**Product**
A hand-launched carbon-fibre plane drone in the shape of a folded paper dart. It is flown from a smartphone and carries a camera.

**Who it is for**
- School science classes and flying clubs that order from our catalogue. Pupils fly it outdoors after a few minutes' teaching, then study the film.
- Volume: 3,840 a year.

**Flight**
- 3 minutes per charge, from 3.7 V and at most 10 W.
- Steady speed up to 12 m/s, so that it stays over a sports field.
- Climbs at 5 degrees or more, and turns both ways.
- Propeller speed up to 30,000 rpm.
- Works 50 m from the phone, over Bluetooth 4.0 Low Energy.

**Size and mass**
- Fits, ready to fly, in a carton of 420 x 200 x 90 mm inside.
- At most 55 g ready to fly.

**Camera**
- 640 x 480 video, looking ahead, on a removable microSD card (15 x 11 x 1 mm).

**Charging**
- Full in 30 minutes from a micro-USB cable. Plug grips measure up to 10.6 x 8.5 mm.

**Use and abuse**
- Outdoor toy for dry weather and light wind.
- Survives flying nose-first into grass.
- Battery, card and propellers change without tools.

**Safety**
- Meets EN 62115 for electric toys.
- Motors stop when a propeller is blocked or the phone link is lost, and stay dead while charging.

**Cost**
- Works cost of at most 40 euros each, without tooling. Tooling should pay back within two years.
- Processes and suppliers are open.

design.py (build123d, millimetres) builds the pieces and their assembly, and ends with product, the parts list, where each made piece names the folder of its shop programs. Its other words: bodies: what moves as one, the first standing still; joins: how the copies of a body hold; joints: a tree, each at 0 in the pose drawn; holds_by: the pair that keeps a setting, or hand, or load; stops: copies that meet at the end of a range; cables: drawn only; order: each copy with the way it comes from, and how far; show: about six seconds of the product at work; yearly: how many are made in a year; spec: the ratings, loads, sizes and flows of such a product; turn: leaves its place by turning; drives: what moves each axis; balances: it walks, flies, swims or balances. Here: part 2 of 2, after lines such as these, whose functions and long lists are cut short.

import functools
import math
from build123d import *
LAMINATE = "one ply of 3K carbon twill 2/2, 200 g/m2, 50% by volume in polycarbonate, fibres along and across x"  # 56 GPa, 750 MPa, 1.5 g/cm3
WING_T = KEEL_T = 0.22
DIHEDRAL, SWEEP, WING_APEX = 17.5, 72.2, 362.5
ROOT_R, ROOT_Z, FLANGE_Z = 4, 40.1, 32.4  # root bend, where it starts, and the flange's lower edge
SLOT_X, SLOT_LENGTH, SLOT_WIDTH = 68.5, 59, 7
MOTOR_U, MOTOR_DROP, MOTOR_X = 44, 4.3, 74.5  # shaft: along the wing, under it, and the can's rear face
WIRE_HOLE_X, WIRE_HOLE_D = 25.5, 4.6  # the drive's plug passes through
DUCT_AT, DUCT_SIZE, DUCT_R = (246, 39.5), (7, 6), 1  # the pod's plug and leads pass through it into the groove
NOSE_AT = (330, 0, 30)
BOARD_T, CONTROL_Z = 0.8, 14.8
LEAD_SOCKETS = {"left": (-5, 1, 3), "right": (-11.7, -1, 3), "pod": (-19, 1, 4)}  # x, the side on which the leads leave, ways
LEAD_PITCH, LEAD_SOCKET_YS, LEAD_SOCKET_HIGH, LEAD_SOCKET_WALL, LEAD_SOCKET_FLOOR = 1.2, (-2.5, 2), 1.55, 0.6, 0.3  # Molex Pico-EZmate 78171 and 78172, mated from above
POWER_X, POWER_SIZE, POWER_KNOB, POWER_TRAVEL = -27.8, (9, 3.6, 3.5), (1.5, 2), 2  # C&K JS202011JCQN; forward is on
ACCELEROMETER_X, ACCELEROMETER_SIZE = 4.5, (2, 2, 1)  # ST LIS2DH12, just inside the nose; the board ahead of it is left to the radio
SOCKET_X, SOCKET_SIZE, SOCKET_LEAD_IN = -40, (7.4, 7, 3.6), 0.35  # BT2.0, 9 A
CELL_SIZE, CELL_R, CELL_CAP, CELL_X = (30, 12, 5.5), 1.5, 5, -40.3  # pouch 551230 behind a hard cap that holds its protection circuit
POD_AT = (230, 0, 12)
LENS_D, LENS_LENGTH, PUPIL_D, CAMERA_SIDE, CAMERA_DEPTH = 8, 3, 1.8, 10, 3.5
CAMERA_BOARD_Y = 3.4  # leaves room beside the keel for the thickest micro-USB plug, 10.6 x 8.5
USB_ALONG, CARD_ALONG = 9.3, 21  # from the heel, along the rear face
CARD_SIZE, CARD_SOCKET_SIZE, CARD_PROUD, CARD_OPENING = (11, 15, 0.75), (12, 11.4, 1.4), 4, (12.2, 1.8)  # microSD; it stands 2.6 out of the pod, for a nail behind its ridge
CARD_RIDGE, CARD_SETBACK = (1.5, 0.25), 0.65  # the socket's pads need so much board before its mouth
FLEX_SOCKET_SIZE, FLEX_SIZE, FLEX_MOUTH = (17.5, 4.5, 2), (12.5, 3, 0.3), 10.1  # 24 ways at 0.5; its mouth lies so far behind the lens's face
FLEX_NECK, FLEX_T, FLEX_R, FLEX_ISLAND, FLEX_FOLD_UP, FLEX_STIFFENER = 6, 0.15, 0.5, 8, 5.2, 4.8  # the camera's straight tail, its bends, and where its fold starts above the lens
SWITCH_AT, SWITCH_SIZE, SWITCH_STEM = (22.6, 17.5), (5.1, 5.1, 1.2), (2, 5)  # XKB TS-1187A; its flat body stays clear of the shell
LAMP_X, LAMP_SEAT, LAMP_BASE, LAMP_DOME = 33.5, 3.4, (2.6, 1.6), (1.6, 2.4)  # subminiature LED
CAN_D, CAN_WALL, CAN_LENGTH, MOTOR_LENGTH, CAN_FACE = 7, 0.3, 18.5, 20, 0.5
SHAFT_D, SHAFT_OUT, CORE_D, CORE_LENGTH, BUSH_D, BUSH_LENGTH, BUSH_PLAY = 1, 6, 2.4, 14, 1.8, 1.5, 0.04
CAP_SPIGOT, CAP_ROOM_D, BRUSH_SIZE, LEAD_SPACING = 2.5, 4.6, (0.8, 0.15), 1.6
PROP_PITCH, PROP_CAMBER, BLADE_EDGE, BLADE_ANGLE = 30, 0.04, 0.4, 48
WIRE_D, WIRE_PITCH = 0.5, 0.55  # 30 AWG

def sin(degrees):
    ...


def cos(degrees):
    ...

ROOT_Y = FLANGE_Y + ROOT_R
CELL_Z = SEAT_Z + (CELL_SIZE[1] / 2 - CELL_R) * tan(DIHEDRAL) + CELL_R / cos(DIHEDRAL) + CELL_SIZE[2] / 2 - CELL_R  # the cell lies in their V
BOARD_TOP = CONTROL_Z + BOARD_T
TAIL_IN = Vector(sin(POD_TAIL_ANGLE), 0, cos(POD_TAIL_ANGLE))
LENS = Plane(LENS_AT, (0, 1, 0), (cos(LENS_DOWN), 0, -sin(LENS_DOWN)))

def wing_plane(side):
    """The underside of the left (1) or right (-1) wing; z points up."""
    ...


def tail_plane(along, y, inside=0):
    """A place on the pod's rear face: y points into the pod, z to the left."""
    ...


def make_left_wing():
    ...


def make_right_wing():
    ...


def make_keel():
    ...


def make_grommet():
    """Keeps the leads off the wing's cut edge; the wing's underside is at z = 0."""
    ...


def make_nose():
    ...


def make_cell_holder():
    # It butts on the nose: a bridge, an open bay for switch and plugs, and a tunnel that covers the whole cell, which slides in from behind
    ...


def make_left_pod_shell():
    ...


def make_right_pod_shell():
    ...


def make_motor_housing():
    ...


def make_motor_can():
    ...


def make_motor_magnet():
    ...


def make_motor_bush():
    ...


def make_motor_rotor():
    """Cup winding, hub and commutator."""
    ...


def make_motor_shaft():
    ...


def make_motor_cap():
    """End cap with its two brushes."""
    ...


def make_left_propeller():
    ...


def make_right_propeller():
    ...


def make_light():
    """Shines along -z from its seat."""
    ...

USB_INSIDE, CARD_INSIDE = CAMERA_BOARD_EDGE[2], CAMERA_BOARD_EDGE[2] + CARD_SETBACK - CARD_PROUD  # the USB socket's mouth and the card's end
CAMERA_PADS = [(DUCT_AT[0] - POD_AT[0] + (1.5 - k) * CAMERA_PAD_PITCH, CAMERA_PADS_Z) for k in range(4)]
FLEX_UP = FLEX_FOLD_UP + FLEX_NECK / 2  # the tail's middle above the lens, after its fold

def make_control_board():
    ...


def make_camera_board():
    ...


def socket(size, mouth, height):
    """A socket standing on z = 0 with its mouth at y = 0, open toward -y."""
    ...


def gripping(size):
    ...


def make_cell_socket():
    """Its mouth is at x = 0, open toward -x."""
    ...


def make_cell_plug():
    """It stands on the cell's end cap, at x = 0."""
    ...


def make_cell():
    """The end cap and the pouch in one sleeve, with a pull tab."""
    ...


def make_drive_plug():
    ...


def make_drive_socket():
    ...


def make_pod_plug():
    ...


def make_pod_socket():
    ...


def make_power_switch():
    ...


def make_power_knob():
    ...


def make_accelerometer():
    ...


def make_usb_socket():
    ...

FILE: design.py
def make_card_socket():
    return socket(CARD_SOCKET_SIZE, gripping((CARD_SIZE[0], CARD_SIZE[1] - CARD_PROUD, CARD_SIZE[2])), CARD_SOCKET_SIZE[2] / 2)


def make_memory_card():
    with BuildPart() as card:
        with BuildSketch():
            RectangleRounded(*CARD_SIZE[:2], 0.8, align=(Align.CENTER, Align.MIN))
        extrude(amount=CARD_SIZE[2] / 2, both=True)
        with BuildSketch(Plane.XY.offset(CARD_SIZE[2] / 2)):  # the ridge for a fingernail
            RectangleRounded(CARD_SIZE[0] - 2, CARD_RIDGE[0], 0.4, align=(Align.CENTER, Align.MIN))
        extrude(amount=CARD_RIDGE[1])
    return card.part


def make_flex_socket():
    return socket(FLEX_SOCKET_SIZE, gripping(FLEX_SIZE), FLEX_SOCKET_SIZE[2] / 2)


def make_record_switch():
    with BuildPart() as switch:
        Box(*SWITCH_SIZE, align=(Align.CENTER, Align.CENTER, Align.MIN))
        Cylinder(SWITCH_STEM[0] / 2, SWITCH_STEM[1], align=(Align.CENTER, Align.CENTER, Align.MIN))
    return switch.part


def make_camera():
    """Sensor, square holder and lens barrel; it looks along +z from the barrel's face."""
    with BuildPart() as camera:
        with BuildSketch(Plane.XY.offset(-LENS_LENGTH)):
            RectangleRounded(CAMERA_SIDE, CAMERA_SIDE, 0.5)
        extrude(amount=-CAMERA_DEPTH)
        Cylinder(LENS_D / 2, LENS_LENGTH, align=(Align.CENTER, Align.CENTER, Align.MAX))
        chamfer(camera.edges().sort_by(Axis.Z)[-1], 0.4)
        Cylinder(PUPIL_D / 2, 1, align=(Align.CENTER, Align.CENTER, Align.MAX), mode=Mode.SUBTRACT)
    return camera.part


def make_lens():
    with BuildPart() as lens:
        with Locations((0, 0, -0.2)):
            Cylinder(PUPIL_D / 2, 0.8, align=(Align.CENTER, Align.CENTER, Align.MAX))
        fillet(lens.edges().sort_by(Axis.Z)[-1], 0.4)
    return lens.part


def make_camera_flex():
    """The sheet that carries the sensor, in the camera's frame (x to the left, y up, z ahead).

    Its straight tail leaves the top edge, is folded over at 45 degrees toward the left, and bent aft into the socket.
    """
    (wide, deep, thick), half, back, side = FLEX_SIZE, FLEX_NECK / 2, -LENS_LENGTH - CAMERA_DEPTH, CAMERA_BOARD_Y + FLEX_SOCKET_SIZE[2] / 2
    low, high, bend_x, end = FLEX_FOLD_UP, FLEX_FOLD_UP + FLEX_NECK, side - FLEX_T / 2 - FLEX_R, -FLEX_MOUTH - deep
    with BuildPart() as flex:
        with BuildSketch(Plane.XY.offset(back)):
            Rectangle(FLEX_ISLAND, FLEX_ISLAND)
            Polygon((-half, 0), (half, 0), (half, high), (-half, low), align=None)
        extrude(amount=-FLEX_T)
        with BuildSketch(Plane((-half, low, back + FLEX_R), (-1, 1, 0), (1, 1, 0))):  # the fold
            Circle(FLEX_R + FLEX_T)
            Circle(FLEX_R, mode=Mode.SUBTRACT)
            Rectangle(2, 4, align=(Align.MAX, Align.CENTER), mode=Mode.SUBTRACT)
        extrude(amount=FLEX_NECK / cos(45))
        with BuildSketch(Plane.XY.offset(back + 2 * FLEX_R)):
            Polygon((-half, low), (bend_x, low), (bend_x, high), (half, high), align=None)
        extrude(amount=FLEX_T)
        with BuildSketch(Plane((bend_x, high, back + FLEX_R), (1, 0, 0), (0, -1, 0))):  # the bend
            Circle(FLEX_R + FLEX_T)
            Circle(FLEX_R, mode=Mode.SUBTRACT)
            Rectangle(2, 2, align=Align.MIN, mode=Mode.INTERSECT)
        extrude(amount=FLEX_NECK)
        with BuildSketch(Plane.YZ.offset(side)):
            flank = [(half, back + FLEX_R), (half, back - FLEX_R), (wide / 2, end + FLEX_STIFFENER), (wide / 2, end)]
            Polygon(*[(FLEX_UP + y, z) for y, z in flank[::-1]], *[(FLEX_UP - y, z) for y, z in flank], align=None)
        extrude(amount=FLEX_T / 2, both=True)
        with Locations((side, FLEX_UP, end)):
            Box(thick, wide, FLEX_STIFFENER, align=(Align.CENTER, Align.CENTER, Align.MIN))
    return flex.part


# ---------------------------------------------------------------- places

AIRFRAME = Rot(0, 0, -90)
NOSE, POD = AIRFRAME * Pos(NOSE_AT), AIRFRAME * Pos(POD_AT)
SIDES = {"left": 1, "right": -1}
MOTOR = {side: AIRFRAME * wing_plane(side).location * Pos(MOTOR_X, side * MOTOR_U, -MOTOR_DROP) for side in SIDES.values()}
HUB = {side: wing_plane(side).from_local_coords((SLOT_X, side * MOTOR_U, -MOTOR_DROP)) for side in SIDES.values()}
PROPELLER = {side: AIRFRAME * Plane(HUB[side], (0, side * sin(BLADE_ANGLE), -cos(BLADE_ANGLE)), (1, 0, 0)).location for side in SIDES.values()}
LAMP = Pos(LAMP_X, 0, MOTOR_DROP - LAMP_SEAT)
CELL, POWER = NOSE * Pos(CELL_X, 0, CELL_Z), NOSE * Pos(POWER_X, 0, BOARD_TOP)
SOCKET = {name: NOSE * Location((x, 0, BOARD_TOP), (0, 0, 90 + 90 * side)) for name, (x, side, _) in LEAD_SOCKETS.items()}
FLEX_SOCKET = POD * Plane(LENS.from_local_coords((CAMERA_BOARD_Y, FLEX_UP, -FLEX_MOUTH)), -LENS.y_dir, (0, 1, 0)).location


def placed(vector):
    """A point or direction of the aircraft's frame, as it is placed."""
    return [round(v, 4) for v in (AIRFRAME * Pos(vector)).position]


def on_camera_board(x, z):
    return POD * Plane((x, CAMERA_BOARD_Y, z), (-1, 0, 0), (0, 1, 0)).location


def wire(colour, *route):
    """A lead on the airframe through (point, direction) pairs."""
    return {"d": WIRE_D, "finish": colour + " plastic", "through": [["airframe", placed(point), placed(Vector(way).normalized())] for point, way in route]}


AFT, DOWN, LIFT = (-1, 0, 0), (0, 0, -1), WING_T + WIRE_D / 2 + 0.05
AHEAD, BEHIND, LEFT, RIGHT = (placed(way) for way in ((1, 0, 0), AFT, (0, 1, 0), (0, -1, 0)))


def lane(side, k):
    """(y, z) of the k-th lead from the bottom of the groove between the root bends."""
    angle = 25 + k * math.degrees(WIRE_PITCH / (ROOT_R + LIFT))
    return side * (ROOT_Y - (ROOT_R + LIFT) * cos(angle)), ROOT_Z + (ROOT_R + LIFT) * sin(angle)


def tucked_lane(side, pin):
    """A drive's leads move one lane inward, clear of the cell socket's legs; its plus lies in the middle, on the pod's leads."""
    return lane(side, pin) if pin > 1 else (side * WIRE_PITCH / 2, lane(side, 2)[1])


def from_plug(name, pin, lane_side, k, end):
    """From a pin of a plug over the control board's edge, under it into lane k of the groove, and aft to x = end."""
    x, side, ways = LEAD_SOCKETS[name]
    ends = lane(lane_side, k)
    run = tucked_lane(lane_side, pin) if name in SIDES else ends
    x += NOSE_AT[0] + side * ((ways + 1) / 2 - pin) * LEAD_PITCH
    at = lambda aft, y, z, way: ((x - aft, side * y, NOSE_AT[2] + z), (way[0], side * way[1], way[2]))
    return [at(0, -LEAD_SOCKET_YS[0], BOARD_TOP + 0.9, (0, 1, 0)), at(1.9, 4.3, BOARD_TOP + 0.2, (-1, 0, -0.5)), at(4.6, 3.55, 14.62, (-1, -0.6, -0.25)), at(7.2, 2, 14, (-1, -0.6, -0.2)),
            *(((to, *place), AFT) for to, place in ((x - 12, ends), (x - 20, run), (end + 10, run), (end, ends)))]


def pod_lead(colour, pin):
    """Aft in the bottom of the groove, and down through the duct to its pad on the camera board."""
    (x, z), side = CAMERA_PADS[pin - 1], 1 if pin % 2 else -1
    pad, duct_x = Vector(POD_AT) + (x, CAMERA_BOARD_Y - BOARD_T, z), DUCT_AT[0] + (2.5 - pin) * WIRE_PITCH
    return wire(colour, *from_plug("pod", pin, side, (pin - 1) // 2, duct_x + 2.6), ((duct_x, 0, DUCT_AT[1]), DOWN), (pad, (0, 1, -0.4)))


def on_wing(side, x, u, height, way):
    plane = wing_plane(side)
    return plane.from_local_coords((x, side * u, height)), plane.from_local_coords((way[0], side * way[1], way[2])) - plane.origin


def motor_tag(side, way, direction):
    return on_wing(side, MOTOR_X + MOTOR_LENGTH, MOTOR_U + way * LEAD_SPACING / 2, 1 - MOTOR_DROP, direction)


def light_tag(side, way):
    return on_wing(side, MOTOR_X + LAMP_X - LAMP_BASE[0] / 2 + 0.2, MOTOR_U + way * WIRE_PITCH, LAMP_BASE[1] - LAMP_SEAT - 0.2, (1, 0, 0))


def drive_lead(colour, name, pin):
    """Over the wing side by side, and through its grommet: pin 1 is plus, pin 2 the motor's return, pin 3 the light's."""
    side, x = SIDES[name], MOTOR_X + WIRE_HOLE_X + (pin - 2) * WIRE_PITCH
    on, end = functools.partial(on_wing, side), motor_tag(side, 3 - 2 * pin, AFT) if pin < 3 else light_tag(side, -1)
    climb = ((x + 8, *lane(side, pin + 3)), (-1, side * 0.28, 0.2))
    return wire(colour, *from_plug(name, pin, side, pin + 1, x + 14), climb, on(x + 2.5, 5.6, LIFT + 0.2, (-1, 1, 0)), on(x, 12, LIFT, (0, 1, 0)), on(x, MOTOR_U - 9, LIFT, (0, 1, 0)),
                on(x, MOTOR_U - 2.5, 2.7, (0, 1, 0)), on(x, MOTOR_U, WING_T + 0.2, DOWN), on(x, MOTOR_U, -0.2, DOWN), end)


if __name__ == "__main__":
    housing, can, magnet, bush, cap = make_motor_housing(), make_motor_can(), make_motor_magnet(), make_motor_bush(), make_motor_cap()
    rotor, shaft, light, grommet = make_motor_rotor(), make_motor_shaft(), make_light(), make_grommet()
    drive_socket, drive_plug = make_drive_socket(), make_drive_plug()
    assembly = Compound(children=[
        AIRFRAME * make_keel(),  # Keel-1
        AIRFRAME * make_left_wing(),  # Left wing-1
        AIRFRAME * make_right_wing(),  # Right wing-1
        NOSE * make_nose(),  # Nose-1
        NOSE * make_cell_holder(),  # Cell holder-1
        NOSE * Pos(0, 0, CONTROL_Z) * make_control_board(),  # Control board-1
        NOSE * Pos(SOCKET_X, 0, BOARD_TOP) * make_cell_socket(),  # Cell socket-1
        CELL * make_cell_plug(),  # Cell plug-1
        CELL * make_cell(),  # Cell-1
        POWER * make_power_switch(),  # Power switch-1
        POWER * Pos(POWER_TRAVEL / 2, 0, 0) * make_power_knob(),  # Power knob-1
        NOSE * Pos(ACCELEROMETER_X, 0, BOARD_TOP) * make_accelerometer(),  # Accelerometer-1
        *[SOCKET[name] * drive_socket for name in SIDES],  # Drive socket
        *[SOCKET[name] * drive_plug for name in SIDES],  # Drive plug
        SOCKET["pod"] * make_pod_socket(),  # Pod socket-1
        SOCKET["pod"] * make_pod_plug(),  # Pod plug-1
        POD * make_left_pod_shell(),  # Left pod shell-1
        POD * make_right_pod_shell(),  # Right pod shell-1
        POD * Plane.XZ.offset(-CAMERA_BOARD_Y).location * make_camera_board(),  # Camera board-1
        POD * tail_plane(USB_ALONG, CAMERA_BOARD_Y, USB_INSIDE).location * make_usb_socket(),  # USB socket-1
        POD * tail_plane(CARD_ALONG, CAMERA_BOARD_Y, CARD_INSIDE + CARD_PROUD).location * make_card_socket(),  # Card socket-1
        POD * tail_plane(CARD_ALONG, CAMERA_BOARD_Y + CARD_SOCKET_SIZE[2] / 2, CARD_INSIDE).location * make_memory_card(),  # Memory card-1
        FLEX_SOCKET * make_flex_socket(),  # Flex socket-1
        on_camera_board(*SWITCH_AT) * make_record_switch(),  # Record switch-1
        POD * LENS.location * make_camera(),  # Camera-1
        POD * LENS.location * make_lens(),  # Lens-1
        POD * LENS.location * make_camera_flex(),  # Camera flex-1
        *[place * housing for place in MOTOR.values()],  # Motor housing
        *[place * Pos(WIRE_HOLE_X, 0, MOTOR_DROP) * grommet for place in MOTOR.values()],  # Grommet
        *[place * can for place in MOTOR.values()],  # Motor can
        *[place * magnet for place in MOTOR.values()],  # Motor magnet
        *[place * Pos(x, 0, 0) * bush for place in MOTOR.values() for x in (0, CORE_LENGTH - BUSH_LENGTH)],  # Motor bush
        *[place * cap for place in MOTOR.values()],  # Motor cap
        *[place * rotor for place in MOTOR.values()],  # Motor rotor
        *[place * shaft for place in MOTOR.values()],  # Motor shaft
        MOTOR[1] * LAMP * light,  # Red light-1
        MOTOR[-1] * LAMP * light,  # Green light-1
        PROPELLER[1] * make_left_propeller(),  # Left propeller-1
        PROPELLER[-1] * make_right_propeller(),  # Right propeller-1
    ])

CARBON = {"material": "PC", "laminate": LAMINATE, "finish": "#303033 plastic"}
ON_CONTROL_BOARD = ["Cell socket-1", "Power switch-1", "Accelerometer-1", "Drive socket-1", "Drive socket-2", "Pod socket-1"]
NYLON = {"material": "PA6", "finish": "black plastic"}
MOTOR_UNIT = "coreless motor 7 x 20, 3.7 V 4.5 W, brushed"
CAMERA_UNIT = "camera module OV2640, run at 640 x 480, with lens and a straight 24-way flex, 30 long"
CELL_UNIT = "lithium-polymer battery 3.7 V 150 mAh 25C, 4C charge, 551230, stick pack with a protection circuit that opens at 3.3 A, and a BT2.0 plug, 9 A"
POWER_UNIT = "slide switch C&K JS202011JCQN, 6 V 0.3 A"

product = {
    "name": "Phone-controlled toy aircraft (plane drone)",
    "yearly": 3840,
    "pieces": {
        "Keel": {"folder": "keel", **CARBON},
        "Left wing": {"folder": "left_wing", **CARBON},
        "Right wing": {"folder": "right_wing", **CARBON},
        "Nose": {"folder": "nose", **NYLON},
        "Cell holder": {"folder": "cell_holder", **NYLON},
        "Left pod shell": {"folder": "left_pod_shell", **NYLON},
        "Right pod shell": {"folder": "right_pod_shell", **NYLON},
        "Motor housing": {"folder": "motor_housing", **NYLON},
        "Left propeller": {"folder": "left_propeller", **NYLON},
        "Right propeller": {"folder": "right_propeller", **NYLON},
        "Control board": {"folder": "control_board", "material": "FR4", "finish": "black plastic"},
        "Camera board": {"folder": "camera_board", "material": "FR4", "finish": "green plastic"},
        "Motor can": {"bought": MOTOR_UNIT, "material": "steel", "finish": "nickel", "grams": 1.1},
        "Motor magnet": {"bought": MOTOR_UNIT, "material": "steel", "finish": "blackened steel", "grams": 1.3},
        "Motor bush": {"bought": MOTOR_UNIT, "material": "sintered bronze", "finish": "bronze", "grams": 0.02},
        "Motor cap": {"bought": MOTOR_UNIT, "material": "PBT-GF30", "finish": "black plastic", "grams": 0.15},
        "Motor rotor": {"bought": MOTOR_UNIT, "material": "copper", "finish": "copper", "grams": 0.55},
        "Motor shaft": {"bought": MOTOR_UNIT, "material": "stainless steel 420", "finish": "steel", "grams": 0.15},
        "Red light": {"bought": "LED 1.6 mm, red, 2 V 10 mA, clear lens", "finish": "clear", "grams": 0.03},
        "Green light": {"bought": "LED 1.6 mm, green, 2.1 V 10 mA, clear lens", "finish": "clear", "grams": 0.03},
        "Grommet": {"bought": "silicone grommet for a 4.6 mm hole in thin sheet, bore 3.2", "material": "silicone", "finish": "black rubber", "grams": 0.03},
        "Cell": {"bought": CELL_UNIT, "finish": "aluminium", "grams": 4},
        "Cell plug": {"bought": CELL_UNIT, "material": "PA6", "finish": "black plastic", "grams": 0.2},
        "Cell socket": {"bought": "socket BT2.0, 9 A, right-angle", "material": "PA6", "finish": "black plastic", "grams": 0.25},
        "Power switch": {"bought": POWER_UNIT, "finish": "steel", "grams": 0.25},
        "Power knob": {"bought": POWER_UNIT, "material": "PA6", "finish": "black plastic", "grams": 0.02},
        "Accelerometer": {"bought": "accelerometer ST LIS2DH12, 3 axes, up to 16 g", "finish": "black plastic", "grams": 0.01},
        "Drive socket": {"bought": "socket Molex Pico-EZmate 78171-0003, 2.5 A", "material": "PA6", "finish": "black plastic", "grams": 0.04},
        "Drive plug": {"bought": "plug Molex Pico-EZmate 78172-0003, 2.5 A", "material": "PA6", "finish": "black plastic", "grams": 0.03},
        "Pod socket": {"bought": "socket Molex Pico-EZmate 78171-0004, 2.5 A", "material": "PA6", "finish": "black plastic", "grams": 0.05},
        "Pod plug": {"bought": "plug Molex Pico-EZmate 78172-0004, 2.5 A", "material": "PA6", "finish": "black plastic", "grams": 0.04},
        "USB socket": {"bought": "micro-USB B socket Molex 47346-0001", "finish": "steel", "grams": 0.2},
        "Card socket": {"bought": "microSD socket Molex 104031-0811", "finish": "steel", "grams": 0.3},
        "Memory card": {"bought": "microSD card 4 GB", "finish": "black plastic", "grams": 0.25},
        "Flex socket": {"bought": "flex socket TE 2-1734839-4, 24 ways", "finish": "white plastic", "grams": 0.2},
        "Record switch": {"bought": "tact switch XKB TS-1187A, 5.1 x 5.1 x 5, 12 V 50 mA", "finish": "black plastic", "grams": 0.1},
        "Camera": {"bought": CAMERA_UNIT, "finish": "black plastic", "grams": 0.5},
        "Lens": {"bought": CAMERA_UNIT, "material": "glass", "finish": "clear", "grams": 0.01},
        "Camera flex": {"bought": CAMERA_UNIT, "finish": "black plastic", "grams": 0.05},
    },
    "bodies": {"airframe": [], "left rotor": ["Motor rotor-1", "Motor shaft-1", "Left propeller-1"], "right rotor": ["Motor rotor-2", "Motor shaft-2", "Right propeller-1"],
               "knob": ["Power knob-1"]},
    "joins": [  # the glue is epoxy, on roughened faces; the nylon is primed
        *[[f"{side} wing-1", other, "glue"] for side in ("Left", "Right") for other in ("Keel-1", "Nose-1", "Cell holder-1")],
        ["Control board-1", "Nose-1", "glue"], ["Cell-1", "Cell holder-1", "snap"],
        *[[part, "Control board-1", "solder"] for part in ON_CONTROL_BOARD],
        ["Left pod shell-1", "Keel-1", "glue"], ["Right pod shell-1", "Keel-1", "glue"], ["Left pod shell-1", "Right pod shell-1", "glue"],
        ["Camera board-1", "Left pod shell-1", "glue"], ["Camera-1", "Left pod shell-1", "glue"],
        *[[part, "Camera board-1", "solder"] for part in ("USB socket-1", "Card socket-1", "Flex socket-1", "Record switch-1")],
        # Plugs, card and flex are held by their sockets' spring contacts and latches, and come out by hand
        ["Cell plug-1", "Cell socket-1", "press"], ["Memory card-1", "Card socket-1", "press"], ["Camera flex-1", "Flex socket-1", "press"],
        ["Drive plug-1", "Drive socket-1", "press"], ["Drive plug-2", "Drive socket-2", "press"], ["Pod plug-1", "Pod socket-1", "press"],
        ["Motor housing-1", "Left wing-1", "glue"], ["Motor housing-2", "Right wing-1", "glue"],
        ["Motor can-1", "Motor housing-1", "press"], ["Motor can-2", "Motor housing-2", "press"],
        ["Red light-1", "Motor housing-1", "glue"], ["Green light-1", "Motor housing-2", "glue"],
        ["Left propeller-1", "Motor shaft-1", "press"], ["Right propeller-1", "Motor shaft-2", "press"],
    ],
    # The propellers turn against each other, each one way only
    "joints": [*({"name": f"{name} propeller", "type": "hinge", "on": "airframe", "moves": f"{name} rotor", "at": placed(HUB[side]), "axis": placed((side, 0, 0))} for name, side in SIDES.items()),
               {"name": "switch off", "type": "slide", "on": "airframe", "moves": "knob", "at": placed(Vector(NOSE_AT) + (POWER_X, 0, BOARD_TOP + POWER_SIZE[2])), "axis": BEHIND, "range": [0, POWER_TRAVEL],
                "holds_by": ["Power knob-1", "Power switch-1"]}],
    "stops": [{"joint": "switch off", "at": end, "between": ["Power knob-1", "Power switch-1"]} for end in (0, POWER_TRAVEL)],
    # Direct drive: 0.8 mN m and 1.2 A at 25,000 to 29,000 rpm. Each gives 0.18 N at rest and 0.11 N at 9 m/s, where the whole plane drags 0.13 N.
    # In the laminate it weighs 47.6 g and balances at x = 180, 6% of the mean chord ahead of the neutral point at x = 166; a wing tip bends 1.2 in level flight.
    # The set trailing edges trim it, against the thrust line 7 above the balance point, to glide at 8.4 m/s, fly level at 8.9 and climb 11 degrees at 9.3 on full throttle.
    "drives": [{"joint": f"{name} propeller", "by": [f"Motor can-{n}", f"Motor rotor-{n}"], "rated": 0.0008, "peak": 0.002, "speed": 180000, "brake": False} for n, name in enumerate(SIDES, 1)],
    "balances": True,  # it flies; on the ground it lies on its keel and one wing
    # Rails. Cell: 3.7 V, 2.6 A at full throttle, through the 9 A plug and the control board's 12 A main transistor. The pack's own protection circuit opens at 3.3 A within 0.01 s,
    #   under the cell's 3.75 A, and closes again when the plane is switched off. Radio: 2.8 V, 20 mA, from that board's regulator. Camera: 3.3 V, 150 mA, from the buck-boost stabilizer
    #   on the camera board, with 2.8 V and 1.2 V for the sensor. Charging: 5 V, 0.5 A at the micro-USB socket, straight to the cell through a 0.75 A resettable fuse.
    # Each motor (1.2 A, 2.8 A stalled): a 5 A low-side transistor on the control board, pins 1 and 2 of its drive plug. Each light: pins 1 and 3.
    #   The radio reads a shunt in the motors' return, and stops both within 0.05 s of a stall at any throttle; the winding has then warmed by under 3 degrees.
    # Camera board: the pod plug (pin 1 switched supply, 2 ground, 3 cell, 4 the 5 V of the charging cable). Image sensor: its own flex.
    # Stop: the slide switch opens the main transistor and cuts motors, radio and camera. So does the charging cable, so that the charger sees the cell alone and ends its charge.
    # No brake or encoder: the throttle rises on a ramp, and the motors stop when the link is lost or the cell runs low.
    # The accelerometer shares the radio's 2.8 V; by it the radio lets the motors run only from release to touchdown. Above 3.7 V the radio holds each motor to 3.7 V on average, and both together to 8.9 W.
    # Each drive and the pod are wired and tested on the bench; their plugs then pass through wing and duct, and the leads are tacked down along the groove and across the wings.
    "cables": [
        *[drive_lead(colour, name, pin) for name in SIDES for pin, colour in enumerate(("red", "blue", "white"), 1)],
        *[wire("red", motor_tag(side, 1, (1, 0, 0)), light_tag(side, 1)) for side in SIDES.values()],
        *[pod_lead(colour, pin) for pin, colour in enumerate(("red", "black", "orange", "yellow"), 1)],
    ],
    "order": [
        {"put": ["Keel-1"]},  # on the two pins of the bonding jig, which also sets the dihedral
        {"put": ["Left wing-1"], "from": LEFT, "travel": 20},
        {"put": ["Right wing-1"], "from": RIGHT, "travel": 20},
        *[step for n, (name, side, lamp) in enumerate((("left", 1, "Red"), ("right", -1, "Green")), 1) for step in (
            {"group": f"{name} drive", "steps": [
                {"put": [f"Motor housing-{n}"]},
                {"put": [f"{lamp} light-1"], "from": placed(wing_plane(side).z_dir), "travel": 10},
                {"put": [*(f"Motor {part}-{n}" for part in ("can", "magnet", "cap", "rotor", "shaft")), f"Motor bush-{2 * n - 1}", f"Motor bush-{2 * n}"], "from": BEHIND, "travel": 25}]},
            {"put": [f"@{name} drive"], "from": placed(-wing_plane(side).z_dir), "travel": 15},
            {"put": [f"Grommet-{n}"], "from": placed(wing_plane(side).z_dir), "travel": 6})],  # stretched over the plug
        {"group": "recorder", "steps": [
            {"put": ["Camera board-1"]},
            {"put": ["USB socket-1", "Card socket-1", "Flex socket-1", "Record switch-1"], "from": LEFT, "travel": 8},
            {"put": ["Camera-1", "Lens-1", "Camera flex-1"], "path": [placed(LENS.z_dir * (FLEX_SIZE[1] + 0.3)), placed((0, 20, 0))]}]},
        {"group": "left cheek", "steps": [{"put": ["Left pod shell-1"]}, {"put": ["@recorder"], "from": RIGHT, "travel": 15}]},
        {"put": ["@left cheek"], "from": LEFT, "travel": 50},
        {"put": ["Right pod shell-1"], "from": RIGHT, "travel": 50},
        {"group": "radio", "steps": [{"put": ["Control board-1"]}, {"put": [*ON_CONTROL_BOARD, "Power knob-1"], "from": [0, 0, 1], "travel": 8}]},
        {"put": ["@radio"], "from": [0, 0, 1], "travel": 15},  # on its feet, over the leads, which lie in the groove and rise between them
        {"put": ["Nose-1"], "from": AHEAD, "travel": 35},  # its grooves centre the board, which is held down on its feet while the glue sets
        {"put": ["Drive plug-1", "Drive plug-2", "Pod plug-1"], "from": [0, 0, 1], "travel": 10},
        {"put": ["Cell holder-1"], "from": [0, 0, 1], "travel": 15},
        *[{"put": [f"{name.title()} propeller-1"], "turn": {"at": placed(HUB[side]), "axis": placed((side, 0, 0)), "angle": 90 - BLADE_ANGLE + DIHEDRAL}, "from": BEHIND, "travel": 80}
          for name, side in SIDES.items()],
        {"put": ["Memory card-1"], "from": placed(-TAIL_IN), "travel": 35},
        {"put": ["Cell plug-1", "Cell-1"], "from": BEHIND, "travel": 55},
    ],
    "show": [
        {"light": True, "seconds": 0.5},
        {"move": {"left propeller": 720, "right propeller": 720}, "seconds": 1.5},
        {"move": {"left propeller": 2160, "right propeller": 2160}, "seconds": 1.5, "steady": True},
        {"move": {"left propeller": 2520, "right propeller": 3600}, "seconds": 1.3, "steady": True},
        {"move": {"left propeller": 3960, "right propeller": 3960}, "seconds": 1.3, "steady": True},
        {"move": {"switch off": POWER_TRAVEL}, "light": False, "seconds": 0.4},
    ],
    "spec": {"size": [178, 375, 76], "grams": 42.5, "volts": 3.7, "watts": 10, "run_hours": 0.05, "use": "toy, outdoor", "rpm": 30000},
}
